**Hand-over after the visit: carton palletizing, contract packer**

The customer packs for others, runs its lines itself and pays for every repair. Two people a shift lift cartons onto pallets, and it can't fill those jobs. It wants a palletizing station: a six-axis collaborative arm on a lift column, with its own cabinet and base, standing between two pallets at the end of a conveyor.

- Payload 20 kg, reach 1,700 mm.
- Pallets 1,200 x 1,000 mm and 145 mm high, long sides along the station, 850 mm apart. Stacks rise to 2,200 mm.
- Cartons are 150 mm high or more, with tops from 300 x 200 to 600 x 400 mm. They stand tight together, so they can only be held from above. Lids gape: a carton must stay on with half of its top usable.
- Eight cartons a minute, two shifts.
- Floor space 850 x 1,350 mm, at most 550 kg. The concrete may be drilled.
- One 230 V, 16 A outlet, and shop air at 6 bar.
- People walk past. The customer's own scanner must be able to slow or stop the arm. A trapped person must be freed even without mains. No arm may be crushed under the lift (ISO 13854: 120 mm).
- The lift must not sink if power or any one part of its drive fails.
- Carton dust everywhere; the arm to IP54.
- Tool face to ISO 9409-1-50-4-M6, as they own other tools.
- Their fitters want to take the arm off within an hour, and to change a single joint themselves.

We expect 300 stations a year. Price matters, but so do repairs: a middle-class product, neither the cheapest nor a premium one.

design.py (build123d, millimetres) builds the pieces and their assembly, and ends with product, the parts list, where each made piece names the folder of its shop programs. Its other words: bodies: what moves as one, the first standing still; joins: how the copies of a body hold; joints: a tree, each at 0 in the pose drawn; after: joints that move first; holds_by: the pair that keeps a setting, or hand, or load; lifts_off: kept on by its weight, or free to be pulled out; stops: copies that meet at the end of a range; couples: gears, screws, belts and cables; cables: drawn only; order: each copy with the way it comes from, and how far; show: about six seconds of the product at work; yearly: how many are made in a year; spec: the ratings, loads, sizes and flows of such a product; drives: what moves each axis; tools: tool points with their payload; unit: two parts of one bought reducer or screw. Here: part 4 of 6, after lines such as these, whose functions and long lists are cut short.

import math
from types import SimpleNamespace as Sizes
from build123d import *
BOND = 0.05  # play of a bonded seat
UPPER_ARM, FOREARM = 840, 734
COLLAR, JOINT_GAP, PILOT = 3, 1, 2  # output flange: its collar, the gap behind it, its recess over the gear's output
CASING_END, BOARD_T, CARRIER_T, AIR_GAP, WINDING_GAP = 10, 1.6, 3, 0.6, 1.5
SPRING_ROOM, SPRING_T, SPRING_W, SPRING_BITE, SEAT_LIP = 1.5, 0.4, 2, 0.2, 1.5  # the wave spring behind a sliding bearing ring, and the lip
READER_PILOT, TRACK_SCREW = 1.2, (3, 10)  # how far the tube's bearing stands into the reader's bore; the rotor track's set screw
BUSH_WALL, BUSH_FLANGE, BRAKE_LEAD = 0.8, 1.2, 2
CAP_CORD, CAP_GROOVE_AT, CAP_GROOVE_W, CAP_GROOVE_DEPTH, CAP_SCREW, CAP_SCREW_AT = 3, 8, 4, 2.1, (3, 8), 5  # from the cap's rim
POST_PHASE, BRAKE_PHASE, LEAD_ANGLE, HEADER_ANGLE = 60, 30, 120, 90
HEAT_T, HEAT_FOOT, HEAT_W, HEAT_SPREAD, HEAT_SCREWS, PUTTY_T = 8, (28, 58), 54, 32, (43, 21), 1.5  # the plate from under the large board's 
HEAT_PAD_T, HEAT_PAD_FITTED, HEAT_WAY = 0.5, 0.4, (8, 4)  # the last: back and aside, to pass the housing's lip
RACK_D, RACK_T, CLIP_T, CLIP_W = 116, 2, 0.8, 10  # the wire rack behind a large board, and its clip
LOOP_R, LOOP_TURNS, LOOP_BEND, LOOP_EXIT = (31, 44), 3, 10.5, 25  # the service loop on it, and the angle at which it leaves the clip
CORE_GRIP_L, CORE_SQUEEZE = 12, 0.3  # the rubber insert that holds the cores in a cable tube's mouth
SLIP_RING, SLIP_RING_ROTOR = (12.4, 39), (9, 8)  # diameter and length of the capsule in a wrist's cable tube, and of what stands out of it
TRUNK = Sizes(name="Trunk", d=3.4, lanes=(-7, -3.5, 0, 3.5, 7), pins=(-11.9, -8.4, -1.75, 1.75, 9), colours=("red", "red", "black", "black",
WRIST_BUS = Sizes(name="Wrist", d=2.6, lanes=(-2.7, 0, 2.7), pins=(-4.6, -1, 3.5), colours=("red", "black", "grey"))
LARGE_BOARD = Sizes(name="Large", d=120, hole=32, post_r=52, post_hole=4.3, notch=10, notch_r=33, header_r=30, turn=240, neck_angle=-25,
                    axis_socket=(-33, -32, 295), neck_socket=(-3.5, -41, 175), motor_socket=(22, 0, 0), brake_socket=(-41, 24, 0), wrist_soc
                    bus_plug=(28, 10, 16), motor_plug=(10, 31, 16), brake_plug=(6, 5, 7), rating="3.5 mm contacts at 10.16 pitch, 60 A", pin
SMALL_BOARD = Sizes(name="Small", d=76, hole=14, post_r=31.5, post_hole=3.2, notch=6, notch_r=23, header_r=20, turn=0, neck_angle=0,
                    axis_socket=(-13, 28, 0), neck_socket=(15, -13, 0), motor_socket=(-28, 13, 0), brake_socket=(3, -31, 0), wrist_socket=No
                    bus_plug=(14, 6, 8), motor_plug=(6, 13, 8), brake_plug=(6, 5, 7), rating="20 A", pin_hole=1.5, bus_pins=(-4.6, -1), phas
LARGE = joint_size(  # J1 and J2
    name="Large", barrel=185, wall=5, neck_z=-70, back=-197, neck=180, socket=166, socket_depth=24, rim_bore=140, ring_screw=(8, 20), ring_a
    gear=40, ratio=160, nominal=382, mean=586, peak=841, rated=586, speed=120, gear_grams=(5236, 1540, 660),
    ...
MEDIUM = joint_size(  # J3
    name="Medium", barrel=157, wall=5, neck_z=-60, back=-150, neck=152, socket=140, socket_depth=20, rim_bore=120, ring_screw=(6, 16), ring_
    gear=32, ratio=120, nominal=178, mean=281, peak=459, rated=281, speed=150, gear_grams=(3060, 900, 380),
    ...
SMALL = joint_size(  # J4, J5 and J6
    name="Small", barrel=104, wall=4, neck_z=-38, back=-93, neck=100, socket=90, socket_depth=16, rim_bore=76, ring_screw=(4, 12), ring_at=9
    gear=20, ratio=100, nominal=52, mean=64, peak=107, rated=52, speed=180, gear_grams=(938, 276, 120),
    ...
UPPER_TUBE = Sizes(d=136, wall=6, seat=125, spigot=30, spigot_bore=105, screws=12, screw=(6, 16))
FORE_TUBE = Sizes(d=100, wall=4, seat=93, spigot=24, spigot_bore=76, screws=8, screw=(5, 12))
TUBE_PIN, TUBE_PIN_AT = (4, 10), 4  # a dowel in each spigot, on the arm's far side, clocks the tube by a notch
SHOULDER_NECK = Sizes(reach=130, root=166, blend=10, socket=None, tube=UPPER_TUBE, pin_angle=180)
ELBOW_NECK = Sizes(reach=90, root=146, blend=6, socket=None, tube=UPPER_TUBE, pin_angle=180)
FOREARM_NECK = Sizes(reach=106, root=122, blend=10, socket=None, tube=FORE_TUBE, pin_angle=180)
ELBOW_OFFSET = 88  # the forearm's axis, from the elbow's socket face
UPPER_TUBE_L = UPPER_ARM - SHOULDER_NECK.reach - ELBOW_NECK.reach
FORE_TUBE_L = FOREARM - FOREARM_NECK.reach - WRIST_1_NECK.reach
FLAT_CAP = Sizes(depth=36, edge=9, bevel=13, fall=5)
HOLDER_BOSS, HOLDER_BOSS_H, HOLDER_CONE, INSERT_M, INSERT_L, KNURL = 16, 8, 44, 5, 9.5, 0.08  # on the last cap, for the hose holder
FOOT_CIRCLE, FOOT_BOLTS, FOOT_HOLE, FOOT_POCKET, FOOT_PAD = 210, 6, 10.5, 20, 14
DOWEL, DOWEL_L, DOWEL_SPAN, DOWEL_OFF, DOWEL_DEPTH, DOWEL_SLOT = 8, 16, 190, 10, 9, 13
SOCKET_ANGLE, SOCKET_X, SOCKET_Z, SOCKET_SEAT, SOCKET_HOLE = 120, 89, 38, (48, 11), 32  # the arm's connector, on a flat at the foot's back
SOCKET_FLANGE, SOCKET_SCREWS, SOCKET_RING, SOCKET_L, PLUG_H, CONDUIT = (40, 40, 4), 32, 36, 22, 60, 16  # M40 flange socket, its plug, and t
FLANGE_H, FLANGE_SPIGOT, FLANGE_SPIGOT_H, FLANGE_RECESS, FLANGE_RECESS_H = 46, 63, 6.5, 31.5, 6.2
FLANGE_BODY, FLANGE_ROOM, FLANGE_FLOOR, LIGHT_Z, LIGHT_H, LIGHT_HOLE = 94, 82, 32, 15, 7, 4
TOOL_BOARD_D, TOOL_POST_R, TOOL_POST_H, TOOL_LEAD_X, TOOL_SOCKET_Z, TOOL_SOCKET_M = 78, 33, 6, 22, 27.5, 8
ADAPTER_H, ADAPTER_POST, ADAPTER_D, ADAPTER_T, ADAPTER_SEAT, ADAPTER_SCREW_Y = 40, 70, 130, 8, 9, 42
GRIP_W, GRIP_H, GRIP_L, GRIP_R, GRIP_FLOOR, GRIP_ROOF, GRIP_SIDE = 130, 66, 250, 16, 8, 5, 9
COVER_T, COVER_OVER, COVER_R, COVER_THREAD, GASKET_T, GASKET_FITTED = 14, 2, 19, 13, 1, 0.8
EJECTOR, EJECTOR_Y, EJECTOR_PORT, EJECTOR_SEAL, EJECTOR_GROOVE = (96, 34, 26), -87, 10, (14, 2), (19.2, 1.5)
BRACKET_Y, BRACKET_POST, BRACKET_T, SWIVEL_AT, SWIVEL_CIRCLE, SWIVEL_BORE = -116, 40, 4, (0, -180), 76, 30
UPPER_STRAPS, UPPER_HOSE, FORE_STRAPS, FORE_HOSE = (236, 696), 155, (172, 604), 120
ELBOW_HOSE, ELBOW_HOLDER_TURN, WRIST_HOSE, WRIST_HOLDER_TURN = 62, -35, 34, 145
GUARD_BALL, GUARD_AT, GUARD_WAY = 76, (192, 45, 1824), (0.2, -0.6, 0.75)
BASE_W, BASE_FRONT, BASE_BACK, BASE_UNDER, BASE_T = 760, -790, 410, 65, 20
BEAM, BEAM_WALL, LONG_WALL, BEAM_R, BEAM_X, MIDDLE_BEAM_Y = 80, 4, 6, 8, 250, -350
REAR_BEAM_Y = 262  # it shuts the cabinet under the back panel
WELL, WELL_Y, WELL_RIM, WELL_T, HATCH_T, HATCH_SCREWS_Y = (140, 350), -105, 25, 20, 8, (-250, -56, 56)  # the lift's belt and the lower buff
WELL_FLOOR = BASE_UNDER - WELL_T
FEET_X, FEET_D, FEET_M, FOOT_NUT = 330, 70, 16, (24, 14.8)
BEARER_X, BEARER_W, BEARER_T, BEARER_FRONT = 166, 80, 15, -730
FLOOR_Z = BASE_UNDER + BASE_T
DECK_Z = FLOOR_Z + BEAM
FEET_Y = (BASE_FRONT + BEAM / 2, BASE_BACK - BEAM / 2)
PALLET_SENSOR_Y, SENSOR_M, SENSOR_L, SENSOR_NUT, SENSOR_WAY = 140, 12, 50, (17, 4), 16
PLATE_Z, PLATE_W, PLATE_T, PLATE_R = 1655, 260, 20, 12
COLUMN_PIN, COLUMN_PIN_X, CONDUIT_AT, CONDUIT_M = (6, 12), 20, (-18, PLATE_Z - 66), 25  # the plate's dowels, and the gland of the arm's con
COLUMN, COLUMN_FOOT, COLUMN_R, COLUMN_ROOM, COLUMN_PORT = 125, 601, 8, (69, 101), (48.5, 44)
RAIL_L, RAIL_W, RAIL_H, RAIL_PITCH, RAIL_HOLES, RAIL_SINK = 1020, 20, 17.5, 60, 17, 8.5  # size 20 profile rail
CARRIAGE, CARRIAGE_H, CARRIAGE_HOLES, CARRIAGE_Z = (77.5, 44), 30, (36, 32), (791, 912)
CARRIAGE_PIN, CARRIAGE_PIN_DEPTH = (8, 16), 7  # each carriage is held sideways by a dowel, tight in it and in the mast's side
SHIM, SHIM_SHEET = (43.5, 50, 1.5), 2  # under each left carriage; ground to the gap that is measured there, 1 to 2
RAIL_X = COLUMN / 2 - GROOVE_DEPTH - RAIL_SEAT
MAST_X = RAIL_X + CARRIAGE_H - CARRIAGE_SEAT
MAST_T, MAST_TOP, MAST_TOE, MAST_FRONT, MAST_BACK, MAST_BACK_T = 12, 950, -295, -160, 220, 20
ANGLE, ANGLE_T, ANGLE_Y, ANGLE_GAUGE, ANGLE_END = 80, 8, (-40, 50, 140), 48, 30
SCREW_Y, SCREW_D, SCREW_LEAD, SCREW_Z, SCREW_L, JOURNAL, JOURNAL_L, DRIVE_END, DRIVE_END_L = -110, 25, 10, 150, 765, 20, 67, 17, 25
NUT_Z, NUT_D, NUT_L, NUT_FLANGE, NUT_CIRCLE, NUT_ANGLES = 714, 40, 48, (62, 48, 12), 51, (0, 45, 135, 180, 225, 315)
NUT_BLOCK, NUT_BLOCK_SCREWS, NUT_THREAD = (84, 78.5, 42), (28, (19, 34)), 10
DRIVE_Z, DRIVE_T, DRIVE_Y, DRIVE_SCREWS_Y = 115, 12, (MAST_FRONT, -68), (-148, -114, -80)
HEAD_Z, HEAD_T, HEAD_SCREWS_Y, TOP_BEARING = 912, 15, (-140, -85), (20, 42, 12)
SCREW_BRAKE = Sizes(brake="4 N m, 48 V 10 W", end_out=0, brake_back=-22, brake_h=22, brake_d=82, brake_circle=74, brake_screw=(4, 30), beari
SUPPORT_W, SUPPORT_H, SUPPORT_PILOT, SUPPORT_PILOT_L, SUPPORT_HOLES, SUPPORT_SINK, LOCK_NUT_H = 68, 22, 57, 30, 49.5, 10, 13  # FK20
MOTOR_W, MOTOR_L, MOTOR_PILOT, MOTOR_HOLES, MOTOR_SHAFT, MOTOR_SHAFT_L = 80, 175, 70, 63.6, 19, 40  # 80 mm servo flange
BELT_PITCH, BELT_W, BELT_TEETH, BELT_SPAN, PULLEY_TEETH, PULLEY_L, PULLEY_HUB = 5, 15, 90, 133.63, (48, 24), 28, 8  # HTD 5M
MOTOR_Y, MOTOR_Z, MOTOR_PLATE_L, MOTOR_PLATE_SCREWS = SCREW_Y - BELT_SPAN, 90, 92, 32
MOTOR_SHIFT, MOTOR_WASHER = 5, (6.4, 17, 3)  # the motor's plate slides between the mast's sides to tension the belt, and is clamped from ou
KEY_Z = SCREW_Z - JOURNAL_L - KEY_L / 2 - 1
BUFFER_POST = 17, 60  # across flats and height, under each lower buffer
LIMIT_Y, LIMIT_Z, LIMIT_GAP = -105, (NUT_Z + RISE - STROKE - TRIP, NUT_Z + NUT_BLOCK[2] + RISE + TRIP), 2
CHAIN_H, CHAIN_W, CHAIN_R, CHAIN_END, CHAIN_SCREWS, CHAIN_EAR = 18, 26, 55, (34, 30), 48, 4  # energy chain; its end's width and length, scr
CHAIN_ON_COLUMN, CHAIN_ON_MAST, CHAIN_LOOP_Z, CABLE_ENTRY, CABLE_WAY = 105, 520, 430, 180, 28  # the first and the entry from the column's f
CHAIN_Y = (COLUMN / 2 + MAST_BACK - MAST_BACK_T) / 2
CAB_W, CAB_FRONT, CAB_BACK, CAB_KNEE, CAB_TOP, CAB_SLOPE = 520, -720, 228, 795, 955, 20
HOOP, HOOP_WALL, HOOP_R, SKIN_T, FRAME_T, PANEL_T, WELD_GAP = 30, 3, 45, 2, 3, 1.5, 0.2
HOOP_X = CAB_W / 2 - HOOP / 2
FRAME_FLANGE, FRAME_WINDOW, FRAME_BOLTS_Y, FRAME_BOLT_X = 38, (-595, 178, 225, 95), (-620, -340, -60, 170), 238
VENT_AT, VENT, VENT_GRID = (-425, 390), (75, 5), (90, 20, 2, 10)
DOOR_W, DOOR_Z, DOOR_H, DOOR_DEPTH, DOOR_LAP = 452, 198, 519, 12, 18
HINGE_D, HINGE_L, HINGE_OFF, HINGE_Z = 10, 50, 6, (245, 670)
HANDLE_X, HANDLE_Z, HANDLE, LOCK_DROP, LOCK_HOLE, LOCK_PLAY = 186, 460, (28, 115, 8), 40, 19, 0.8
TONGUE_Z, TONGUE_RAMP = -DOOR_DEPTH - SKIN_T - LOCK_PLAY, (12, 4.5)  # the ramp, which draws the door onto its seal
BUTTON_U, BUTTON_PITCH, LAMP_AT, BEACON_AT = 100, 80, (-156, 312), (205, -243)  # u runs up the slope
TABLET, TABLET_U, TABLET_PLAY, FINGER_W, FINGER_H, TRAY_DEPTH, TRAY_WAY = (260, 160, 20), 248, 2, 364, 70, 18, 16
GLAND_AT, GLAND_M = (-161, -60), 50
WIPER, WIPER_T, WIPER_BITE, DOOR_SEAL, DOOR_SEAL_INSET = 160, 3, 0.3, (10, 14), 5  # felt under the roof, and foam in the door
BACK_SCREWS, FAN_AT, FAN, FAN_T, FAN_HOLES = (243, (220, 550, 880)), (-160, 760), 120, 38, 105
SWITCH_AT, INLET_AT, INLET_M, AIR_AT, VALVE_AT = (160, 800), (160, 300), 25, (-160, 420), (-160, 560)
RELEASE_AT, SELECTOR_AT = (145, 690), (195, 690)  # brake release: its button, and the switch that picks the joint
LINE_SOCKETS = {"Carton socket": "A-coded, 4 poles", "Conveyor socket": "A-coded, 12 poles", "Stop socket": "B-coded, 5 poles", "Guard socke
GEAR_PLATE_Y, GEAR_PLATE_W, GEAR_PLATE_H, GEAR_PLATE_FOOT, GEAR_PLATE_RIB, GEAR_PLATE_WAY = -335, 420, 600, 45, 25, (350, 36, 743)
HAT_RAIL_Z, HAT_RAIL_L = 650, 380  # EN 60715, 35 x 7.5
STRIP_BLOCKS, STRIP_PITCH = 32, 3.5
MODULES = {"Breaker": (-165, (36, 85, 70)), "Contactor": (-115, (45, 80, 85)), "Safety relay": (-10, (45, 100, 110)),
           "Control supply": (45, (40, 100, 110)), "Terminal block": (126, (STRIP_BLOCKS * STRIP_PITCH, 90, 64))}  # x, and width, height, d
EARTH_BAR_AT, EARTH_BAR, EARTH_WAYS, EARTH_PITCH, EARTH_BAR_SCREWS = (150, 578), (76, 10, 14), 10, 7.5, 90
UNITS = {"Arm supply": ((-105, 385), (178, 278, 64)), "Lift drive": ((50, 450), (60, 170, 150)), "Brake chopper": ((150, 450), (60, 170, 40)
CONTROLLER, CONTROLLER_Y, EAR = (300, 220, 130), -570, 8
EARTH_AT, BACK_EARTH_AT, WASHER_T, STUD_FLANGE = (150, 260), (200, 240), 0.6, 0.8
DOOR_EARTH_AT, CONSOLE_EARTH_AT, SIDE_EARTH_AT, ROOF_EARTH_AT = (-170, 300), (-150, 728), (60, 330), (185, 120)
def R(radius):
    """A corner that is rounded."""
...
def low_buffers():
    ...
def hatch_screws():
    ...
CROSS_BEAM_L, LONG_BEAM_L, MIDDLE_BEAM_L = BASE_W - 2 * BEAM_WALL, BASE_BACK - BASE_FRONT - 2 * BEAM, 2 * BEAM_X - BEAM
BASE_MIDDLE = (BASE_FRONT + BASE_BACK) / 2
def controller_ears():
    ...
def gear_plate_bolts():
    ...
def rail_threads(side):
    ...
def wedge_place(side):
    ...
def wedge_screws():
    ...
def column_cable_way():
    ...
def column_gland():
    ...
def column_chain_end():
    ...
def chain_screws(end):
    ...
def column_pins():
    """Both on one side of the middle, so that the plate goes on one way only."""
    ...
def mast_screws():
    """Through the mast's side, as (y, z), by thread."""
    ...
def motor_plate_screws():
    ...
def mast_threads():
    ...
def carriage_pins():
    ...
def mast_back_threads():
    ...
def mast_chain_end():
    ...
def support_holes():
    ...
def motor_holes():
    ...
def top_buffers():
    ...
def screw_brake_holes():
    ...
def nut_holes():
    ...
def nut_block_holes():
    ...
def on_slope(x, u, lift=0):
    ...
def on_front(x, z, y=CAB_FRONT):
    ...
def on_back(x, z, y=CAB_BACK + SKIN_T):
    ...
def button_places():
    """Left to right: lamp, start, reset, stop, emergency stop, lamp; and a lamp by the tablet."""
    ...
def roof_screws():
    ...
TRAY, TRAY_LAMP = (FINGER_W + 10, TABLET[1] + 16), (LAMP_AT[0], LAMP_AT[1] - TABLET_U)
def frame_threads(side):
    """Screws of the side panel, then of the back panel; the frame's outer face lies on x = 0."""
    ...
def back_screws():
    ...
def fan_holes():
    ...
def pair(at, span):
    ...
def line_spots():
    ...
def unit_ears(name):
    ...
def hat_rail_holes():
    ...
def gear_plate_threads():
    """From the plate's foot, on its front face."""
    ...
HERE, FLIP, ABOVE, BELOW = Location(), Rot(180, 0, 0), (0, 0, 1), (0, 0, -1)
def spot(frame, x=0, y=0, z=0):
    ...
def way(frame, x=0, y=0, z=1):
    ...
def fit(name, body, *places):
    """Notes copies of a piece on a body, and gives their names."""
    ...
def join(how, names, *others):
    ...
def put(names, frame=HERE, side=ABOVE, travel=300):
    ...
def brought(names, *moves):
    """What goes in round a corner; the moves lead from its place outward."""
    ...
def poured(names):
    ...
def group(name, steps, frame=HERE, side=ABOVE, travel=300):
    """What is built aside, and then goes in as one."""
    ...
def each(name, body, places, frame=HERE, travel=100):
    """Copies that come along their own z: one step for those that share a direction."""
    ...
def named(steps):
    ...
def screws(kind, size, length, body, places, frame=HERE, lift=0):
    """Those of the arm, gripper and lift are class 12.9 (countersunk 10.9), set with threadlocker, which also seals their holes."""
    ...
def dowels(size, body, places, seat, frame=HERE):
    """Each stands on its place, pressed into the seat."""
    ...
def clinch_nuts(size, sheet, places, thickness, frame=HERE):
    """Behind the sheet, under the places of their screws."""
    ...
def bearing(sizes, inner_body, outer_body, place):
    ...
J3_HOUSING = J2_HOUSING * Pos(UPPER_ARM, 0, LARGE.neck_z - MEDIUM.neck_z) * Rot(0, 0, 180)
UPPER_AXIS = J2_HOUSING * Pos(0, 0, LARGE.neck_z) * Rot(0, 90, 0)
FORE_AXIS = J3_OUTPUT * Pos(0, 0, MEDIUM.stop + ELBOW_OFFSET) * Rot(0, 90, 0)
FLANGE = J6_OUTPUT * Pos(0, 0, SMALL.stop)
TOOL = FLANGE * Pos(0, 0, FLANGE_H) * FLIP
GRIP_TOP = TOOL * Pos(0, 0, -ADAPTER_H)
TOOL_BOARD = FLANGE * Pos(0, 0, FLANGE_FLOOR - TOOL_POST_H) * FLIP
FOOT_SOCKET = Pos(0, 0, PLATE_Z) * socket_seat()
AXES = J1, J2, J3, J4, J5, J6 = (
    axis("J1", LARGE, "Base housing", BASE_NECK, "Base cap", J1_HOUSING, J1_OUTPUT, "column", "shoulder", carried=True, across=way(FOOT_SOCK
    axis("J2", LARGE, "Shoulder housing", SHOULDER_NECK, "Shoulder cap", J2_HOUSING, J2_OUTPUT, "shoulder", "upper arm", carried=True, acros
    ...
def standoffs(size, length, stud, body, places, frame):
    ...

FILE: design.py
def outlet(a):
    """The socket, and its board's kind of plug, in which the cores through a joint end."""
    return (LARGE_BOARD.wrist_socket, SMALL_BOARD) if a is J3 else (a.j.board.axis_socket, a.j.board)


def rack_frame(a):
    """On the standoffs' ends, with the clip on the last one before the outlet."""
    return a.board_at * Pos(0, 0, BOARD_T + a.j.rack_post) * Rot(0, 0, outlet(a)[0][2] - 90 - LOOP_EXIT)


def tube_steps(a, tube):
    """What carries the bus through the joint: a grip and a bush in the tube's ends, or a bush and a slip ring."""
    j, bush = a.j, f"{a.j.name} tube bush"
    if j.rack_post:
        return put(join("press", fit(f"{j.name} core grip", a.turning, a.mouth), *tube), a.case) + put(join("glue", fit(bush, a.turning, a.tail), *tube), a.tail)
    a.slip_ring = fit("Slip ring rotor", a.fixed, a.tail)
    return put(join("glue", fit(bush, a.turning, a.mouth), *tube), a.case) + put(join("glue", fit("Slip ring", a.turning, a.tail), *tube) + a.slip_ring, a.tail)


def board_steps(a):
    """A large board goes in with its heat bridge, and the wire rack's standoffs hold it; a small one holds the slip ring's rotor in a grommet."""
    j, b, at = a.j, a.j.board, a.board_at
    board, posts = fit(f"{b.name} drive board", a.fixed, at), on(post_holes(j), BOARD_T)
    sockets = [(f"{b.name} bus plug", b.axis_socket), (f"{b.name} bus plug", b.neck_socket), (f"{b.name} motor plug", b.motor_socket), ("Brake plug", b.brake_socket)]
    plugs = [name for kind, socket in sockets + [("Small bus plug", b.wrist_socket)] * (a is J3) for name in fit(kind, a.fixed, at * socket_place(socket))]
    steps = put(board) + put(join("solder", plugs, *board), at)
    if not j.rack_post:
        steps += put(join("press", fit("Slip ring grommet", a.fixed, at * Pos(0, 0, BOARD_T)), *a.slip_ring), at, travel=10)
        return group(f"{a.name} board", steps, at) + screws("Cap", j.post, j.board_screw, a.fixed, posts, at)
    under, rack, (back, aside) = at * Pos(0, 0, -HEAT_PAD_FITTED - HEAT_T), rack_frame(a), HEAT_WAY
    bridge = fit(f"{j.name} heat bridge", a.fixed, under)
    steps += put(fit("Heat pad", a.fixed, under * Pos(0, 0, HEAT_T)), at, BELOW) + put(bridge, at, BELOW) + screws("Cap", 3, 8, a.fixed, on(heat_screws(), BOARD_T), at)
    moves = [[round(run * u, 3) for u in way(at, *side)] for run, side in ((back, ABOVE), (aside, (-1, 0, 0)), (200, ABOVE))]
    return ([{"group": f"{a.name} board", "steps": steps}] + brought([f"@{a.name} board"], *moves) + standoffs(j.post, j.rack_post, 2 * j.post, a.fixed, posts, at)
            + poured(join("glue", fit(f"{j.name} heat putty", a.fixed, under), *bridge, *a.body)) + put(fit("Wire rack", a.fixed, rack), at)
            + each(f"{j.bus.name} clip", a.fixed, on(rack_holes()[:1], RACK_T), rack, 30)
            + screws("Cap", j.post, j.board_screw, a.fixed, on(rack_holes()[1:], RACK_T) + on(rack_holes()[:1], RACK_T + 2 * CLIP_T), rack))


def joint_steps(a):
    """A joint from its housing to its drive board. Gear, motor and brake go in as one unit; to take it out again, the output track is pulled off its medium-strength retaining compound."""
    j, at = a.j, a.case
    own = lambda piece, body, place=at: fit(f"{j.name} {piece}", body, place)
    rear = lambda z: on(post_holes(j), z, under=True)
    a.body = fit(a.housing, a.fixed, at)
    casing, a.stator, shaft, a.magnets = own("motor casing", a.fixed), own("stator", a.fixed), own("rotor shaft", a.rotor), own("rotor", a.rotor)
    windings = own("winding", a.fixed, at * Pos(0, 0, j.stack_z)) + own("winding", a.fixed, at * Pos(0, 0, j.stack_back) * FLIP)
    a.wave, a.flex, tube, flange = own("wave generator", a.rotor), own("gear output", a.turning, a.output), own("cable tube", a.turning, a.output), own("output flange", a.turning, a.output)
    inner, outer = bearing(j.bearing, a.rotor, a.fixed, at * Pos(0, 0, j.end_in - j.bearing[2]))
    tube_inner, tube_outer = bearing(j.support, a.turning, a.fixed, at * Pos(0, 0, j.support_z))
    carrier = own("encoder carrier", a.fixed)
    grommet = own("lead grommet", a.fixed, at * Pos(*polar(j.bush_r, LEAD_ANGLE), j.carrier_z))
    spring = lambda sizes, z: put(fit(f"Wave spring {sizes[1]}", a.fixed, at * Pos(0, 0, z - SPRING_ROOM)), at)
    rotor = put(shaft) + put(join("glue", a.magnets, *shaft), at, BELOW)
    gear = (put(own("gear case", a.fixed) + a.flex + a.wave) + group(f"{a.name} rotor", rotor, at, BELOW)
            + screws("Cap", *j.input_screw, a.rotor, on(input_holes(j), rotor_screw_z(j), under=True), at))
    drive = (put(casing) + dowels(j.pin, a.fixed, on(gear_pin(j), j.seat - gear_pin_out(j)), casing, at) + spring(j.bearing, j.end_in - j.bearing[2])
             + put(join("glue", inner, *shaft) + outer, at) + put(join("glue", a.stator, *casing) + windings, at) + group(f"{a.name} gear", gear, at)
             + put(own("brake", a.fixed) + own("brake disc", a.rotor), at, BELOW) + screws("Cap", *j.brake_screw, a.fixed, on(brake_holes(j), j.brake_back, under=True), at)
             + put(own("rotor track", a.rotor), at, BELOW) + screws("Set", *TRACK_SCREW, a.rotor, track_screw(j, j.flats - 0.2 - BOND), at, TRACK_SCREW[1])
             + standoffs(j.post, j.post_a, 2 * j.post, a.fixed, rear(j.end_out), at))
    collar = (put(flange) + dowels(j.pin, a.turning, on(output_pin(j), j.output_z + j.web - j.pin[1]), flange, a.output)
              + dowels(j.ring_pin, a.turning, on(ring_pin(j), j.stop - COLLAR), flange, a.output) + put(join("glue", tube, *flange), at) + tube_steps(a, tube))
    support = put(carrier) + spring(j.support, j.support_z) + put(tube_inner + tube_outer, at) + put(grommet, at, travel=10)
    pin = dowels(TUBE_PIN, a.fixed, tube_pin(a.neck, j.neck_z), a.body, at) if a.neck.tube else []
    return (put(a.body) + pin + group(f"{a.name} drive", drive, at) + screws("Cap", *j.gear_screw, a.fixed, on(gear_holes(j), j.gear_flange), at)
            + put(join("press", own("lip seal", a.fixed), *a.body), at) + group(f"{a.name} flange", collar, at)
            + screws("Cap", *j.output_screw, a.turning, on(output_holes(j), j.output_z + j.web), a.output)
            + put(join("glue", own("output track", a.turning, a.output), *tube), at, BELOW) + put(own("encoder reader", a.fixed), at, BELOW) + group(f"{a.name} carrier", support, at, BELOW)
            + standoffs(j.post, j.post_b, j.post + 6, a.fixed, rear(j.carrier_z - CARRIER_T), at) + board_steps(a))


def tube_pin(neck, z):
    """It ends just under the tube's skin."""
    return [place * Pos(0, 0, (neck.tube.d - neck.tube.seat) / 2 - 0.5 - TUBE_PIN[1]) for place in neck_pin(neck, z)]


def cap_frame(a):
    return a.case * Pos(0, 0, a.j.back) * FLIP


def cap_steps(a):
    """The cap stops on the housing's shoulder, and the O-ring seals in its bore."""
    j = a.j
    return (put(fit(f"{j.name} cap seal", a.fixed, a.case * Pos(0, 0, j.groove_z + CAP_GROOVE_W / 2)), a.case, BELOW, 100) + put(fit(a.cap, a.fixed, cap_frame(a)), a.case, BELOW, 100)
            + screws("Sunk", *CAP_SCREW, a.fixed, cap_screws(j), cap_frame(a)))


def ring_screws(a):
    return screws("Sunk", *a.j.ring_screw, a.turning, ring_places(a.j, a.j.neck), a.output)


def strap_frames(line, runs, side):
    return [line * Pos(0, 0, run) * Rot(0, 0, side) for run in runs]


UPPER_HOLDERS, FORE_HOLDERS = strap_frames(UPPER_AXIS, UPPER_STRAPS, 90), strap_frames(FORE_AXIS, FORE_STRAPS, 90)
ELBOW_HOLDER = J3_HOUSING * holder_place(MEDIUM)[0] * Rot(0, 0, ELBOW_HOLDER_TURN)
WRIST_HOLDER = cap_frame(J6) * Pos(0, 0, FLAT_CAP.depth + HOLDER_BOSS_H) * Rot(0, 0, WRIST_HOLDER_TURN)
SWIVEL = GRIP_TOP * Pos(*SWIVEL_AT, BRACKET_POST + BRACKET_T)
GUARD = Plane(GUARD_AT, z_dir=GUARD_WAY).location


def link_steps(name, body, t, length, line, start, holders, far):
    """A tube on its spigot, the hose straps, and the joint at its far end."""
    at, places = line * Pos(0, 0, start), tube_screws(t, length)
    tube = fit(f"{name} tube", body, at)
    straps = [step for place in holders for step in [{"put": join("tie", fit(f"{name} strap", body, place), *tube), "in_place": "wound"}]
              + put(fit(f"{name} hose holder", body, place), place, (1, 0, 0))]
    return (put(tube, line) + screws("Sunk", *t.screw, body, places[:t.screws], at) + straps
            + group(far.name, joint_steps(far), line) + screws("Sunk", *t.screw, body, places[t.screws:], at))


def tool_flange_steps():
    flange, board = fit("Tool flange", "tool", FLANGE), fit("Tool board", "tool", TOOL_BOARD)
    plug = join("solder", fit("Small bus plug", "tool", TOOL_BOARD * Pos(0, 0, BOARD_T)), *board)
    return (put(flange) + put(join("glue", fit("Light ring", "tool", FLANGE * Pos(0, 0, LIGHT_Z)), *flange), FLANGE)
            + each("Tool socket", "tool", tool_socket_place(), FLANGE) + standoffs(3, TOOL_POST_H, 4, "tool", on(tool_posts(), FLANGE_FLOOR, under=True), FLANGE)
            + group("tool board", put(board) + put(plug, TOOL_BOARD), TOOL_BOARD) + screws("Cap", 3, 6, "tool", on(tool_posts(), BOARD_T), TOOL_BOARD)
            + put(join("press", fit("Tool dowel", "tool", FLANGE * Pos(*flange_pin(), FLANGE_H - FLANGE_RECESS_H)), *flange), FLANGE))


def gripper_steps():
    middle = GRIP_TOP * Pos(0, 0, -GRIP_H / 2)
    steps = put(fit("Gripper body", "tool", middle))
    for side in (1, -1):
        end = middle * Pos(0, side * GRIP_L / 2, 0) * Rot(-90 * side, 0, 0)
        steps += (each("Gripper gasket", "tool", [end]) + each("Gripper cover", "tool", [end * Pos(0, 0, GASKET_FITTED)])
                  + screws("Cap", 5, 20, "tool", on(cover_holes(), GASKET_FITTED + COVER_T - 6), end))
    cups = [middle * Pos(x, y, -GRIP_H / 2) for x, y in cup_spots()]
    steps += [step for place in cups for step in put(fit("Cup fitting", "tool", place) + fit("Suction cup", "tool", place), TOOL, BELOW, 60)]
    bracket = (put(fit("Hose bracket", "tool", GRIP_TOP * Pos(0, 0, BRACKET_POST))) + put(fit("Hose swivel", "tool", SWIVEL), TOOL)
               + screws("Cap", 5, 12, "tool", on(swivel_holes(), BRACKET_POST, under=True), GRIP_TOP))
    steps += each("Ejector seal", "tool", [Pos(0, EJECTOR_Y, EJECTOR_GROOVE[1] / 2)], GRIP_TOP)
    return (steps + each("Ejector", "tool", [Pos(0, EJECTOR_Y, 0)], GRIP_TOP) + screws("Cap", 4, 35, "tool", on(ejector_holes(), EJECTOR[2]), GRIP_TOP)
            + each("Bracket post", "tool", on(bracket_posts()), GRIP_TOP) + group("hose bracket", bracket, TOOL)
            + screws("Sunk", 5, 12, "tool", on(bracket_posts(), BRACKET_POST + BRACKET_T), GRIP_TOP))


def arm_steps():
    deck = Pos(0, 0, PLATE_Z)
    plate = fit("Top plate", "column", deck)
    steps = (dowels(COLUMN_PIN, "column", on(column_pins(), -PLATE_T - COLUMN_PIN[1] / 2), ["Column-1"], deck) + put(plate) + screws("Cap", 12, 45, "column", on(corners(*COLUMN_PORT)), deck)
             + put(join("press", fit("Foot dowel", "column", *on(dowel_spots(), PLATE_Z - DOWEL_L / 2)), *plate)) + put(fit("Foot", "column", deck))
             + screws("Cap", 10, 30, "column", on(circle_of(FOOT_CIRCLE, FOOT_BOLTS, 30), FOOT_PAD), deck) + group("J1", joint_steps(J1), J1.output, BELOW) + ring_screws(J1))
    steps += each("Arm socket", "column", [FOOT_SOCKET]) + screws("Button", 4, 12, "column", socket_screws(FOOT_SOCKET), lift=SOCKET_FLANGE[2])
    steps += group("J2", joint_steps(J2), J2.output, BELOW) + ring_screws(J2)
    steps += link_steps("Upper arm", "upper arm", UPPER_TUBE, UPPER_TUBE_L, UPPER_AXIS, SHOULDER_NECK.reach, UPPER_HOLDERS, J3)
    at = J3.output * Pos(0, 0, MEDIUM.stop)
    elbow = fit("Elbow", "forearm", at)
    steps += put(elbow, J3.output) + ring_screws(J3) + dowels(TUBE_PIN, "forearm", tube_pin(FOREARM_NECK, ELBOW_OFFSET), elbow, at)
    steps += link_steps("Forearm", "forearm", FORE_TUBE, FORE_TUBE_L, FORE_AXIS, FOREARM_NECK.reach, FORE_HOLDERS, J4)
    steps += group("J5", joint_steps(J5), J4.output) + ring_screws(J4) + group("J6", joint_steps(J6), J5.output) + ring_screws(J5)
    steps += group("tool flange", tool_flange_steps(), FLANGE) + ring_screws(J6) + [step for a in AXES for step in cap_steps(a)]
    steps += (put(fit("Gripper adapter", "tool", TOOL), FLANGE) + screws("Cap", 6, 16, "tool", on(flange_holes(), -ADAPTER_SEAT, under=True), TOOL)
              + group("gripper", gripper_steps(), FLANGE) + screws("Cap", 6, 16, "tool", on(adapter_holes(), ADAPTER_T), GRIP_TOP))
    insert = each("Cap insert", "wrist 2", [WRIST_HOLDER])
    join("press", named(insert), "Flat cap-1")  # pressed in hot, so that the plastic flows into its knurl
    return (steps + insert + each("Wrist hose holder", "wrist 2", [WRIST_HOLDER]) + each("Elbow hose holder", "upper arm", [ELBOW_HOLDER])
            + each("Guard ball", "shoulder", [GUARD], travel=30) + each("Column gland", "column", column_gland(), COLUMN_AT, 30) + each("Arm plug", "column", [FOOT_SOCKET], travel=30))


# ---------------------------------------------------------------- the station
def base_steps():
    level = FLOOR_Z + BEAM / 2
    plate = fit("Base plate", "base", Pos(0, 0, BASE_UNDER))
    cross = join("weld", fit("Cross beam", "base", *on([(0, y) for y in FEET_Y], level)), *plate)
    right, left = (join("weld", fit(name, "base", Pos(side * BEAM_X, BASE_MIDDLE, level) * Rot(0, 0, 90)), *plate, *cross) for name, side in (("Right beam", 1), ("Left beam", -1)))
    middle = join("weld", fit("Middle beam", "base", *on([(0, MIDDLE_BEAM_Y), (0, REAR_BEAM_Y)], level)), *plate, *right, *left)
    bearers = join("weld", fit("Bearer", "base", *on([(side * BEARER_X, BEARER_FRONT) for side in (1, -1)], DECK_Z)), cross[0], middle[0])
    well = join("weld", fit("Well frame", "base", Pos(0, 0, WELL_FLOOR)), *plate)
    steps = put(plate) + put(well, side=BELOW, travel=30) + put(cross) + put(right + left) + put(middle) + put(bearers)
    for k, (x, y) in enumerate(feet_spots()):
        foot = put(fit("Levelling foot", "base", Pos(x, y, 0))) + put(fit("Foot nut", "base", Pos(x, y, BASE_UNDER - FOOT_NUT[1])))
        plug = each("Tube plug", "base", [Pos(math.copysign(CROSS_BEAM_L / 2, x), y, level) * Rot(0, math.copysign(90, x), 0)])
        join("press", named(plug), cross[FEET_Y.index(y)])
        steps += group(f"foot {k + 1}", foot, side=BELOW) + plug
    steps += each("Sensor gland", "base", [Pos(side * (BEAM_X - BEAM / 2), PALLET_SENSOR_Y, level) * Rot(0, -90 * side, 0) for side in (1, -1)], travel=30)
    steps += put(fit("Hatch", "base", Pos(0, 0, WELL_FLOOR - HATCH_T)), side=BELOW, travel=30) + screws("Hex", 6, 20, "base", on(hatch_screws(), WELL_FLOOR - HATCH_T, under=True))
    nuts = [place * Pos(0, 0, -SENSOR_NUT[1]) for place in PALLET_SENSORS]
    steps += each("Buffer post", "base", on(low_buffers(), WELL_FLOOR)) + each("Buffer", "base", on(low_buffers(), WELL_FLOOR + BUFFER_POST[1]))
    return steps + each("Pallet sensor", "base", PALLET_SENSORS) + each("Sensor nut", "base", nuts)


PALLET_SENSORS = [Pos(side * (BEAM_X + BEAM / 2 + SENSOR_NUT[1]), PALLET_SENSOR_Y, FLOOR_Z + BEAM / 2) * Rot(0, 90 * side, 0) for side in (1, -1)]
LIMIT_SENSORS = [Pos(NUT_BLOCK[0] / 2 + LIMIT_GAP, LIMIT_Y, z) * Rot(0, -90, 0) for z in LIMIT_Z]
COLUMN_AT, MAST_BACK_AT = Pos(0, 0, COLUMN_FOOT), Pos(0, MAST_BACK - MAST_BACK_T / 2, FLOOR_Z)


def chain_end_steps(body, end, frame):
    return each("Chain end", body, [end], frame) + screws("Cap", 5, 14, body, chain_screws(end), frame, CHAIN_EAR)


def pulley_steps(name, body, y, shaft, length):
    hub = Pos(0, y, SCREW_Z - JOURNAL_L)
    return (put(fit(f"{name} key", body, Pos(0, y, KEY_Z)), side=(1, 0, 0), travel=30) + put(fit(f"{name} pulley", body, hub), side=BELOW)
            + screws("Set", 5, length, body, radially(2 * key_top(shaft), -PULLEY_HUB / 2, 1, 0), hub, length))


def column_steps():
    steps = put(fit("Column", "column", COLUMN_AT))
    for side in (1, -1):
        rail = COLUMN_AT * Rot(0, 0, 90 - 90 * side) * Pos(RAIL_X, 0, 0)
        guide = fit("Rail", "column", rail)
        steps += put(guide, rail, (1, 0, 0)) + screws("Cap", 5, 20, "column", rail_threads(side), COLUMN_AT, RAIL_H - RAIL_SINK)
        wedge = COLUMN_AT * wedge_place(side)
        steps += put(fit("Rail wedge", "column", wedge), wedge, (1, 0, 0)) + screws("Sunk", 4, 12, "column", wedge_screws(), wedge)
        caps = each("Rail cap", "column", [place * Pos(0, 0, RAIL_H) for place in rail_threads(side)], COLUMN_AT, 10)
        join("press", named(caps), *guide)
        steps += caps + put(fit("Carriage", "base", *[rail * Pos(0, 0, z - COLUMN_FOOT) for z in CARRIAGE_Z]), side=BELOW, travel=400)
    nut = Pos(0, 0, NUT_Z)
    return (steps + each("Column grommet", "column", column_cable_way(), COLUMN_AT, 20) + chain_end_steps("column", column_chain_end(), COLUMN_AT)
            + put(fit("Nut block", "column", nut), side=(0, -1, 0)) + screws("Cap", 8, 90, "column", nut_block_holes(), nut)
            + put(fit("Ball nut", "column", nut * Pos(0, SCREW_Y, 0)) + fit("Ball screw", "lift screw", Pos(0, SCREW_Y, SCREW_Z)), side=BELOW)
            + screws("Button", 6, 20, "column", on(nut_holes(), -NUT_FLANGE[2], under=True), nut))

def lift_steps():
    top, hubs = DRIVE_Z + DRIVE_T, SCREW_Z - JOURNAL_L
    support, motor, brake = Pos(0, SCREW_Y, top), Pos(0, MOTOR_Y, MOTOR_Z + DRIVE_T), Pos(0, SCREW_Y, HEAD_Z + HEAD_T) * Rot(0, 180, 0)
    drive = (put(fit("Drive plate", "base", Pos(0, 0, DRIVE_Z))) + put(fit("Screw support", "base", support) + fit("Support sleeve", "lift screw", support))
             + screws("Cap", 6, 25, "base", on(support_holes(), top + SUPPORT_H - SUPPORT_SINK)))
    servo = (put(fit("Motor plate", "base", Pos(0, 0, MOTOR_Z))) + put(fit("Servo motor", "base", motor) + fit("Servo shaft", "lift motor", motor))
             + screws("Cap", 6, 20, "base", on(motor_holes(), MOTOR_Z + DRIVE_T + 8)) + pulley_steps("Motor", "lift motor", MOTOR_Y, MOTOR_SHAFT, 5))
    steps = (column_steps() + group("lift drive", drive, side=BELOW) + put(fit("Lock nut", "lift screw", Pos(0, SCREW_Y, hubs)), side=BELOW)
             + pulley_steps("Screw", "lift screw", SCREW_Y, DRIVE_END, 8))
    head = fit("Head plate", "base", Pos(0, 0, HEAD_Z))
    inner, outer = bearing(TOP_BEARING, "lift screw", "base", Pos(0, SCREW_Y, SCREW_Z + SCREW_L))
    steps += group("head", put(head) + put(join("glue", inner, "Ball screw-1") + join("glue", outer, *head)) + each("Buffer", "base", on(top_buffers(), HEAD_Z, under=True)), travel=60)
    steps += (put(fit("Screw brake", "base", brake) + fit("Screw brake disc", "lift screw", brake), travel=60)
              + screws("Cap", *SCREW_BRAKE.brake_screw, "base", on(screw_brake_holes(), HEAD_Z + HEAD_T + SCREW_BRAKE.brake_h)))
    for name, side, carriages in (("Right mast side", 1, ("Carriage-1", "Carriage-2")), ("Left mast side", -1, ("Carriage-3", "Carriage-4"))):
        face = lambda spots, x=MAST_X + MAST_T: [Pos(side * x, y, z) * Rot(0, 90 * side, 0) for y, z in spots]
        steps += put(fit("Carriage shim", "base", *[Pos(-RAIL_X - CARRIAGE_H - SHIM[2], 0, z) * Plane.YZ.location for z in CARRIAGE_Z]), side=(-1, 0, 0)) if side < 0 else []
        plate = fit(name, "base", Pos(side * (MAST_X + MAST_T / 2) - MAST_T / 2, 0, 0) * Plane.YZ.location)
        pins = dowels(CARRIAGE_PIN, "base", face(carriage_pins(), MAST_X + MAST_T - CARRIAGE_PIN[1]), plate)
        for pin, carriage in zip(named(pins), carriages):
            join("press", [pin], carriage)
        steps += (put(plate, side=(side, 0, 0)) + pins
                  + screws("Cap", 5, 16, "base", face(mast_screws()[5])) + screws("Cap", 6, 25, "base", face(mast_screws()[6]))
                  + put(fit("Mast angle", "base", Pos(side * (MAST_X + MAST_T), ANGLE_Y[1], FLOOR_Z) * Rot(0, 0, 90 - 90 * side)), side=(side, 0, 0))
                  + screws("Cap", 10, 20, "base", face(mast_threads()[10]), lift=ANGLE_T))
        steps += group("lift motor", servo, side=(-1, 0, 0)) if side > 0 else []
        steps += each("Motor washer", "base", face(motor_plate_screws()), travel=20) + screws("Cap", 6, 25, "base", face(motor_plate_screws()), lift=MOTOR_WASHER[2])
    steps += [{"put": fit("Belt", "base", Pos(0, SCREW_Y, hubs - PULLEY_L + 2.5) * Rot(0, 0, -90)), "in_place": "wound"}]  # laid round the pulleys as they go on, then tensioned
    back = put(fit("Mast back", "base", MAST_BACK_AT)) + chain_end_steps("base", mast_chain_end(), MAST_BACK_AT)
    steps += group("mast back", back, side=(0, 1, 0)) + screws("Cap", 8, 30, "base", mast_back_threads(), MAST_BACK_AT, MAST_T)
    steps += put(fit("Limit sensor", "base", *LIMIT_SENSORS), side=(1, 0, 0)) + each("Sensor nut", "base", [Pos(MAST_X + MAST_T, LIMIT_Y, z) * Rot(0, 90, 0) for z in LIMIT_Z])
    return group("lift", steps) + screws("Cap", 12, 25, "base", on(angle_bolts(), FLOOR_Z + ANGLE_T))


def on_gear_plate(x, z):
    return on_front(x, z, GEAR_PLATE_Y)


MODULE_AT = {**{name: on_gear_plate(x, HAT_RAIL_Z) for name, (x, _) in MODULES.items()}, "Second contactor": on_gear_plate(MODULES["Contactor"][0] + 50, HAT_RAIL_Z)}


def earth_lug(place, body="base"):
    """On bare metal, with a toothed washer."""
    return each("Toothed washer", body, [place], travel=15) + each("Earth lug", body, [place * Pos(0, 0, WASHER_T)], travel=15)


def earth_stud(place, sheet, body="base", second_lug=None):
    stud = each("Earth stud", body, [place], travel=15)
    join("weld", sheet, *named(stud))  # by capacitor discharge, over the whole flange
    lugs = earth_lug(place * Pos(0, 0, STUD_FLANGE), body) + (each("Earth lug", body, [second_lug], travel=15) if second_lug else [])
    return stud + lugs + each("Earth nut", body, [place * Pos(0, 0, STUD_FLANGE + WASHER_T + 1 + bool(second_lug))], travel=15)


def electrics_steps():
    shelf = DECK_Z + BEARER_T
    at = Pos(0, GEAR_PLATE_Y, shelf)
    plate = fit("Gear plate", "base", at)
    fitted = put(plate) + clinch_nuts(5, plate, gear_plate_threads(), FRAME_T, at) + each("Edge guard", "base", [on_gear_plate(0, GEAR_PLATE_WAY[2])], travel=10)
    steps = (group("gear plate", fitted) + screws("Cap", 6, 16, "base", on(gear_plate_bolts(), shelf + FRAME_T))
             + each("Hat rail", "base", [on_gear_plate(0, HAT_RAIL_Z)]) + screws("Button", 5, 8, "base", [on_gear_plate(*p) for p in hat_rail_holes()], lift=1))
    for name, place in MODULE_AT.items():
        module = each("Contactor" if name == "Second contactor" else name, "base", [place])
        join("snap", named(module), "Hat rail-1")
        steps += module
    for name, (at, _) in UNITS.items():
        steps += each(name, "base", [on_gear_plate(*at)]) + screws("Button", 5, 8, "base", [on_gear_plate(*p) for p in unit_ears(name)], lift=2)
    steps += each("Earth bar", "base", [on_gear_plate(*EARTH_BAR_AT)]) + screws("Button", 5, 8, "base", [on_gear_plate(*p) for p in pair(EARTH_BAR_AT, EARTH_BAR_SCREWS)], lift=2)
    return (steps + earth_lug(on_gear_plate(*EARTH_AT)) + screws("Button", 5, 8, "base", [on_gear_plate(*EARTH_AT)], lift=WASHER_T + 1)
            + put(fit("Controller", "base", Pos(0, CONTROLLER_Y, shelf)), side=(0, -1, 0)) + screws("Cap", 6, 16, "base", on(controller_ears(), shelf + 2)))


TRAY_AT = on_slope(0, TABLET_U, -SKIN_T - TRAY_DEPTH)
DOOR_AT = Pos(0, CAB_FRONT - DOOR_DEPTH, DOOR_Z + DOOR_H / 2) * Rot(90, 0, 0) * Rot(0, 180, 0)
HINGES = [Pos(-DOOR_W / 2 - HINGE_OFF, CAB_FRONT - HINGE_OFF, z) for z in HINGE_Z]
LOCK_AT = on_front(HANDLE_X, HANDLE_Z - LOCK_DROP, CAB_FRONT - DOOR_DEPTH)
DOOR_EARTH = on_back(*DOOR_EARTH_AT, CAB_FRONT - DOOR_DEPTH + PANEL_T) * Rot(0, 0, 180)
CONSOLE_EARTH = on_back(*CONSOLE_EARTH_AT, CAB_FRONT + SKIN_T) * Rot(0, 0, -90)
ROOF_EARTH = Pos(*ROOF_EARTH_AT, CAB_TOP) * FLIP
SIDE_EARTHS = {side: Pos(side * CAB_W / 2, *SIDE_EARTH_AT) * Rot(0, -90 * side, 0) * Rot(0, 0, 180) for side in (1, -1)}
BACK_EARTH = on_front(*BACK_EARTH_AT, CAB_BACK)
SUPPLY_EARTH = BACK_EARTH * Pos(0, 0, STUD_FLANGE + WASHER_T + 1) * Rot(0, 0, 90)
BEACON = Pos(*BEACON_AT, CAB_TOP)
CONTROLS = (("Lamp bezel", "Lamp lens"), ("Button bezel", "White button"), ("Button bezel", "White button"), ("Button bezel", "Red button"),
            ("Stop collar", "Stop mushroom"), ("Lamp bezel", "Lamp lens"), ("Lamp bezel", "Lamp lens"), ("Beacon base", "Beacon dome"))


def control_steps(bezel, head, place, contacts="Contact block"):
    return put(fit(bezel, "base", place) + fit(head, "base", place), place, travel=60) + put(fit(contacts, "base", place), place, BELOW, 1000)


def filter_steps(name, place, sheet):
    return put(join("magnet", fit(f"{name} filter frame", "base", place), *sheet) + fit(f"{name} filter mat", "base", place), place, travel=30)


def cabinet_steps():
    console = fit("Console", "base", HERE)
    hoops = join("weld", fit("Hoop", "base", *on([(HOOP_X, 0), (-HOOP_X, 0)])), *console)
    frames = [join("weld", fit(name, "base", Pos(side * CAB_W / 2, 0, 0)), hoop) for name, side, hoop in zip(("Right frame", "Left frame"), (1, -1), hoops)]
    posts = join("weld", fit("Hinge post", "base", *HINGES), *console)
    shell = (put(console) + clinch_nuts(4, console, on(roof_screws(), CAB_TOP), SKIN_T) + earth_stud(CONSOLE_EARTH, console)
             + put(join("weld", fit("Tray", "base", TRAY_AT), *console), TRAY_AT, BELOW, 60) + put(posts, side=(0, -1, 0)))
    for side, hoop, frame in zip((1, -1), hoops, frames):
        nuts = clinch_nuts(5, frame, [p for places in frame_threads(side) for p in places], FRAME_T, Pos(side * CAB_W / 2, 0, 0))
        shell += put([hoop], side=(side, 0, 0)) + group(frame[0], put(frame) + nuts, side=(side, 0, 0))
    beads = [TRAY_AT * Pos(*p) * Rot(0, 0, 90 * k) for k, p in enumerate(corners(*(side / 2 - 2 * PANEL_T for side in TRAY)))]
    shell += poured(join("glue", fit("Tray sealant", "base", *beads), "Tray-1")) + put(fit("Tray grommet", "base", TRAY_AT * Pos(0, 0, PANEL_T)), TRAY_AT, travel=10)
    shell += put(fit("Lamp grommet", "base", TRAY_AT * Pos(*TRAY_LAMP, PANEL_T)), TRAY_AT, BELOW, 10)
    for (bezel, head), place in zip(CONTROLS, button_places() + [BEACON]):
        shell += control_steps(bezel, head, place)
    steps = group("cabinet", shell, travel=1600)
    for side in (1, -1):
        for y, bolt in zip(FRAME_BOLTS_Y, named(screws("Cap", 6, 10, "base", on([(side * FRAME_BOLT_X, y) for y in FRAME_BOLTS_Y], DECK_Z + FRAME_T)))):
            steps += brought([bolt], (0, 0, 100), (0, math.copysign(50, -y), 0), (side * 200, 0, 0))
    tablet = TRAY_AT * Pos(0, 0, PANEL_T)
    steps += put(join("rests", fit("Tablet", "base", tablet), "Tray-1") + fit("Screen", "base", tablet), tablet)
    leaf = fit("Door", "door", DOOR_AT)
    door = (put(leaf) + put(join("weld", fit("Hinge cap", "door", *HINGES), *leaf), side=(-1, 0, 0))
            + put(fit("Door handle", "door", LOCK_AT) + fit("Lock barrel", "lock", LOCK_AT), LOCK_AT) + each("Handle nut", "door", on([(0, 0)], -PANEL_T, under=True), LOCK_AT)
            + earth_stud(DOOR_EARTH, leaf, "door") + put(join("glue", fit("Door seal", "door", DOOR_AT * Pos(0, 0, PANEL_T)), *leaf), DOOR_AT))
    steps += group("door", door, travel=20)
    for names in fit("Lock tongue", "lock", LOCK_AT), named(screws("Button", 4, 8, "lock", on([(0, 0)], TONGUE_Z - 3, under=True), LOCK_AT)):
        steps += brought(names, (0, 170, 0), (300, 0, 0))
    inside = lambda spots: [on_front(x, z, CAB_BACK) for x, z in spots]
    rear = fit("Back panel", "base", on_front(0, 0, CAB_BACK + SKIN_T))
    back = (put(rear) + earth_stud(BACK_EARTH, rear, second_lug=SUPPLY_EARTH) + each("Fan", "base", inside([FAN_AT])) + screws("Button", 4, 12, "base", [on_back(*p) for p in fan_holes()])
            + each("Air regulator", "base", [on_back(*AIR_AT)]) + screws("Button", 4, 8, "base", inside(pair(AIR_AT, 64)))
            + each("Air valve", "base", inside([VALVE_AT])) + screws("Button", 4, 8, "base", [on_back(*p) for p in pair(VALVE_AT, 64)])
            + control_steps("Switch plate", "Switch knob", on_back(*SWITCH_AT), "Switch body") + each("Inlet gland", "base", [on_back(*INLET_AT)])
            + each("Inlet gland nut", "base", inside([INLET_AT])) + filter_steps("Fan", on_back(*FAN_AT), rear)
            + control_steps("Button bezel", "White button", on_back(*RELEASE_AT)) + control_steps("Selector bezel", "Selector knob", on_back(*SELECTOR_AT))
            + [step for name, p in zip(LINE_SOCKETS, line_spots()) for step in each(name, "base", [on_back(*p)])] + each("Line socket nut", "base", inside(line_spots())))
    steps += group("back panel", back, side=(0, 1, 0)) + screws("Button", 5, 8, "base", [on_back(*p) for p in back_screws()])
    for side in (1, -1):
        panel = fit("Side panel", "base", Pos(side * (CAB_W + PANEL_T) / 2 - PANEL_T / 2, 0, 0) * Plane.YZ.location)
        vent = filter_steps("Vent", Plane((side * CAB_W / 2, *VENT_AT), x_dir=(0, 1, 0), z_dir=(-side, 0, 0)).location, panel)
        steps += (group(panel[0], put(panel) + earth_stud(SIDE_EARTHS[side], panel) + vent, side=(side, 0, 0))
                  + screws("Button", 5, 8, "base", frame_threads(side)[0], Pos(side * CAB_W / 2, 0, 0), PANEL_T))
    lid = fit("Roof", "base", Pos(0, 0, CAB_TOP))
    roof = (put(lid) + earth_stud(ROOF_EARTH, lid) + each("Hose gland", "base", on([GLAND_AT], CAB_TOP + PANEL_T))
            + each("Hose gland nut", "base", on([GLAND_AT], CAB_TOP, under=True)) + put(join("glue", fit("Column wiper", "base", Pos(0, 0, CAB_TOP - WIPER_T)), *lid), side=BELOW))
    return steps + group("roof", roof, travel=800) + screws("Button", 4, 8, "base", on(roof_screws(), CAB_TOP + PANEL_T))


ORDER = base_steps() + lift_steps() + electrics_steps() + cabinet_steps() + arm_steps()


# ================================================================ cables and hoses
def cable(d, finish, *stretches, bend=3.3):
    """From stretches (body, frame, corner, corner, ...); each corner is rounded to bend diameters."""
    marks = [(body, (frame * Pos(*p)).position) for body, frame, *points in stretches for p in points]
    entry = lambda body, point, heading: [body, spot(Pos(point)), way(HERE, *heading)]
    through = [entry(*marks[0], marks[1][1] - marks[0][1])]
    for (_, before), (body, corner), (_, after) in zip(marks, marks[1:], marks[2:]):
        come, go = (corner - before).normalized(), (after - corner).normalized()
        run = [corner] if come.dot(go) > 0.9999 else eased(before, corner, after, R(bend * d))
        through += [entry(body, point, heading) for point, heading in zip(run, (come, come + go, go)) if (point - Vector(through[-1][1])).length > 1]
    last = entry(*marks[-1], marks[-1][1] - marks[-2][1])
    return {"d": d, "finish": finish, "through": through[:-1] + [last] if (marks[-1][1] - Vector(through[-1][1])).length < 1 else through + [last]}


def mark(body, frame, place, heading):
    return [body, spot(frame, *place), way(frame, *heading)]


def spliced(first, *rest):
    """One cable from stretches, which are cables or lists of marks."""
    return {**first, "through": first["through"] + [entry for stretch in rest for entry in (stretch["through"] if isinstance(stretch, dict) else stretch)]}


def cores(bus):
    return [Sizes(d=bus.d, lane=lane, pin=pin, finish=f"{colour} rubber", tier=lane - bus.lanes[0]) for lane, pin, colour in zip(bus.lanes, bus.pins, bus.colours)]


def run(core, *stretches):
    return cable(core.d, core.finish, *stretches, bend=3.05)


def to_plug(a, start, socket, plug, d, pin=0, tier=0):
    """The corners from a place beside or in the board, over it and down into a plug."""
    x, y, top = spot(a.case.inverse() * a.board_at * socket_place(socket), pin, 0, plug[2])
    over = top - 3.1 * d - tier
    return [(*start, over), (x, y, over), (x, y, top)]


def by_neck(a, core):
    """From the neck along the motor casing to the board."""
    j, b, small = a.j, a.j.board, a.j is SMALL
    radius = (max(b.d, j.casing_back_d) + core.d) / 2 + (1 if small else 3)
    rim = spot(Rot(0, 0, b.neck_angle), radius, core.lane)[:2]
    return [(radius, core.lane, j.neck_z), *to_plug(a, rim, b.neck_socket, b.bus_plug, core.d, core.pin, (WRIST_BUS.lanes[-1] - core.lane) * small)]


def twisted(body, frame, core, start, end, angle):
    """A core's marks where its ribbon, which lies along x, turns about z."""
    return [mark(body, frame * Rot(0, 0, angle * k / 6), (core.lane, 0, start + (end - start) * k / 6), (0, core.lane * math.radians(angle) * (0 < k < 6), end - start)) for k in range(7)]


def service_loop(a, core):
    """From the grip through the cable tube, outward in a spiral like a clock's spring, through the clip and down into the plug."""
    (inner, outer), rack, (socket, kind) = LOOP_R, rack_frame(a), outlet(a)
    level, reach = RACK_T + CLIP_T + core.d / 2 + core.tier, math.sqrt(inner * (inner - 2 * LOOP_BEND))
    lead = math.degrees(math.atan2(LOOP_BEND, reach))
    entry, sweep = rack * Rot(0, 0, -lead), 360 * LOOP_TURNS - 30
    x, y, _ = way(a.mouth.inverse() * entry, -1, 0, 0)
    tube = twisted(a.fixed, a.mouth, core, -CORE_GRIP_L - 10, spot(a.mouth.inverse() * a.board_at)[2], math.degrees(math.atan2(y, x)))
    rise = run(core, (a.fixed, entry, (-core.lane, 0, -CLIP_W), (-core.lane, 0, level), (reach, 0, level)))["through"]
    turns = [mark(a.fixed, rack * Rot(0, 0, angle), (inner + (outer - inner) * angle / sweep, 0, level), ((outer - inner) / math.radians(sweep), inner, 0)) for angle in range(0, sweep + 1, 30)]
    plug = rack.inverse() * a.board_at * socket_place(socket)
    x, y, top = spot(plug, core.pin, 0, kind.bus_plug[2])
    knee = y - (outer - x) / math.tan(math.radians(LOOP_EXIT))
    drop = run(core, (a.fixed, rack, (outer, -CLIP_W / 2, level), (outer, knee, level), (x, y, level), (x, y, top)))
    return [mark(a.turning, a.mouth, (core.lane, 0, -CORE_GRIP_L), BELOW), *tube, *rise, mark(a.fixed, entry * Pos(reach, LOOP_BEND) * Rot(0, 0, -30), (LOOP_BEND, 0, level), (0, 1, 0)), *turns, *drop["through"]]


def into_joint(a, core, *stretches):
    """From the link on the joint's output, to the grip in the cable tube's mouth and on."""
    return spliced(run(core, *stretches, (a.turning, a.mouth, (core.lane, 0, BUSH_FLANGE))), service_loop(a, core))


def along_upper_arm(core):
    """The ribbon turns over on its way."""
    line, ends = UPPER_AXIS * Rot(0, 0, 90), (SHOULDER_NECK.reach, UPPER_ARM - ELBOW_NECK.reach)
    return spliced(run(core, ("upper arm", J2.case, *by_neck(J2, core)[::-1], (ends[0] - 10, core.lane, LARGE.neck_z))), twisted("upper arm", line, core, ends[0], ends[1] - 10, 180),
                   run(core, ("upper arm", J3.case, (ELBOW_NECK.reach, core.lane, MEDIUM.neck_z), *by_neck(J3, core))))


def wrist_cables(a, beyond, core):
    """From the board to the slip ring's rotor, and from its capsule to the next board. Neither twists."""
    j, face = a.j, spot(a.tail, z=-SLIP_RING[1])
    start = spot(a.case.inverse() * a.tail, core.lane, 0, SLIP_RING_ROTOR[1])
    before = run(core, (a.fixed, a.case, start, *to_plug(a, start[:2], j.board.axis_socket, j.board.bus_plug, core.d, core.pin)))
    if beyond:
        return [before, run(core, (a.turning, beyond.case, spot(beyond.case.inverse() * Pos(*face))[:1] + [core.lane, j.neck_z], *by_neck(beyond, core)))]
    top = BOARD_T + j.board.bus_plug[2]
    return [before, run(core, ("tool", TOOL_BOARD, (core.lane, 0, spot(TOOL_BOARD.inverse() * Pos(*face))[2]), (core.lane, 0, top + 10), (core.pin, 0, top + 3), (core.pin, 0, top)))]


def joint_leads(a):
    j, b = a.j, a.j.board
    motor, brake = polar(j.lead_r, LEAD_ANGLE), polar(j.brake_lead_r, LEAD_ANGLE)
    return [cable(j.lead, "orange rubber", (a.fixed, a.case, (*motor, j.stack_back - j.winding), *to_plug(a, motor, b.motor_socket, b.motor_plug, j.lead)), bend=3.1),
            cable(BRAKE_LEAD, "red rubber", (a.fixed, a.case, (*brake, j.brake_back), *to_plug(a, brake, b.brake_socket, b.brake_plug, BRAKE_LEAD)), bend=3.1)]


def wire(d, finish, *points):
    return cable(d, finish, ("base", HERE, *points))


SLOT_Z = GEAR_PLATE_WAY[2]
CONTROLLER_TOP = DECK_Z + BEARER_T + CONTROLLER[2]
FIXED_LEG, MOVING_LEG, ENTRY_Z = CHAIN_Y + CHAIN_R, CHAIN_Y - CHAIN_R, COLUMN_FOOT + CABLE_ENTRY


def chain_marks(x=0):
    """Down from the mast's back, round the energy chain's bend, and up to the column."""
    return [["base", [x, FIXED_LEG, CHAIN_ON_MAST + CHAIN_END[1]], BELOW], ["base", [x, FIXED_LEG, CHAIN_ON_MAST], BELOW], ["base", [x, FIXED_LEG, CHAIN_LOOP_Z], BELOW],
            ["base", [x, CHAIN_Y, CHAIN_LOOP_Z - CHAIN_R], (0, -1, 0)], ["column", [x, MOVING_LEG, CHAIN_LOOP_Z], ABOVE],
            ["column", [x, MOVING_LEG, COLUMN_FOOT + CHAIN_ON_COLUMN], ABOVE], ["column", [x, MOVING_LEG, COLUMN_FOOT + CHAIN_ON_COLUMN + CHAIN_END[1]], ABOVE]]


def lift_cable(core, bunched):
    """From the controller through the energy chain and up the column, into the conduit."""
    x, (u, v) = core.lane, bunched
    before = run(core, ("base", HERE, (120 + x, -490, CONTROLLER_TOP), (120 + x, -490, SLOT_Z), (120 + x, 60 + x, SLOT_Z), (120 + x, 60 + x, 640 - x), (x, FIXED_LEG, 640 - x), (x, FIXED_LEG, 570)))
    after = run(core, ("column", HERE, (x, MOVING_LEG, ENTRY_Z - 30), (x, MOVING_LEG, ENTRY_Z), (x, 0, ENTRY_Z), (CONDUIT_AT[0] + u, v, CONDUIT_AT[1] - v), (CONDUIT_AT[0] + u, COLUMN_ROOM[1] / 2, CONDUIT_AT[1] - v)))
    return spliced(before, chain_marks(x), after)


def arm_conduit():
    """From the column's back round the top plate's edge to the arm's plug, with the slack to draw that off."""
    x, y, z = spot(FOOT_SOCKET, z=PLUG_H + 56)
    return cable(CONDUIT, "black plastic", ("column", HERE, (CONDUIT_AT[0], COLUMN_ROOM[1] / 2, CONDUIT_AT[1]), (CONDUIT_AT[0], 135, CONDUIT_AT[1]), (x, y, CONDUIT_AT[1]), (x, y, z), spot(FOOT_SOCKET, z=PLUG_H)), bend=3.2)


# J1 to J3: the cores are fast in the tube's grip and in the rack's clip, and the metre between these takes the joint's turn. J4 to J6 have slip rings.
BUS_CABLES = [
    {"d": CHAIN_H, "finish": "black plastic", "through": chain_marks()},  # energy chain, 26 x 18, R 55 (16 diameters of its cores); drawn without its links
    *[lift_cable(core, bunched) for core, bunched in zip(cores(TRUNK), sorted(circle_of(6, 5, 10)))], arm_conduit(),
    *[into_joint(J1, core, ("column", FOOT_SOCKET, (0, core.lane, -SOCKET_L), (0, core.lane, -SOCKET_X))) for core in cores(TRUNK)],
    *[into_joint(J2, core, ("shoulder", J1.case, *by_neck(J1, core)[::-1])) for core in cores(TRUNK)],
    *[along_upper_arm(core) for core in cores(TRUNK)],
    *[into_joint(J3, core, ("forearm", J4.case, *by_neck(J4, core)[::-1], (FOREARM, core.lane, SMALL.neck_z))) for core in cores(WRIST_BUS)],
    *[lead for a, beyond in ((J4, J5), (J5, J6), (J6, None)) for core in cores(WRIST_BUS) for lead in wrist_cables(a, beyond, core)]]


def jumper(d, finish, start, end, y, level):
    """From one module's terminal (x, z) to another's, along a level."""
    return wire(d, finish, (start[0], y, start[1]), (start[0], y, level), (end[0], y, level), (end[0], y, end[1]))


def terminal(name, side, shift=0):
    """On a module's upper (1) or lower (-1) face."""
    x, size = MODULES[name]
    return x + shift, HAT_RAIL_Z + side * size[1] / 2


def strip_shift(number):
    """Of a block of the terminal strip, from the strip's middle."""
    return STRIP_PITCH * (number - (STRIP_BLOCKS + 1) / 2)


def on_strip(number, side):
    return terminal("Terminal block", side, strip_shift(number))


def to_front(x, *points):
    """The corners from behind through the gear plate."""
    return [*points, (x, points[-1][1], SLOT_Z - 8)]


def to_strip(number, *points):
    """A sensor's or load's cable, from behind to its own block."""
    x, top = on_strip(number, 1)
    return wire(4, "black rubber", *to_front(x, *points), (x, GEAR_PLATE_Y - 18, SLOT_Z - 8), (x, GEAR_PLATE_Y - 18, top))
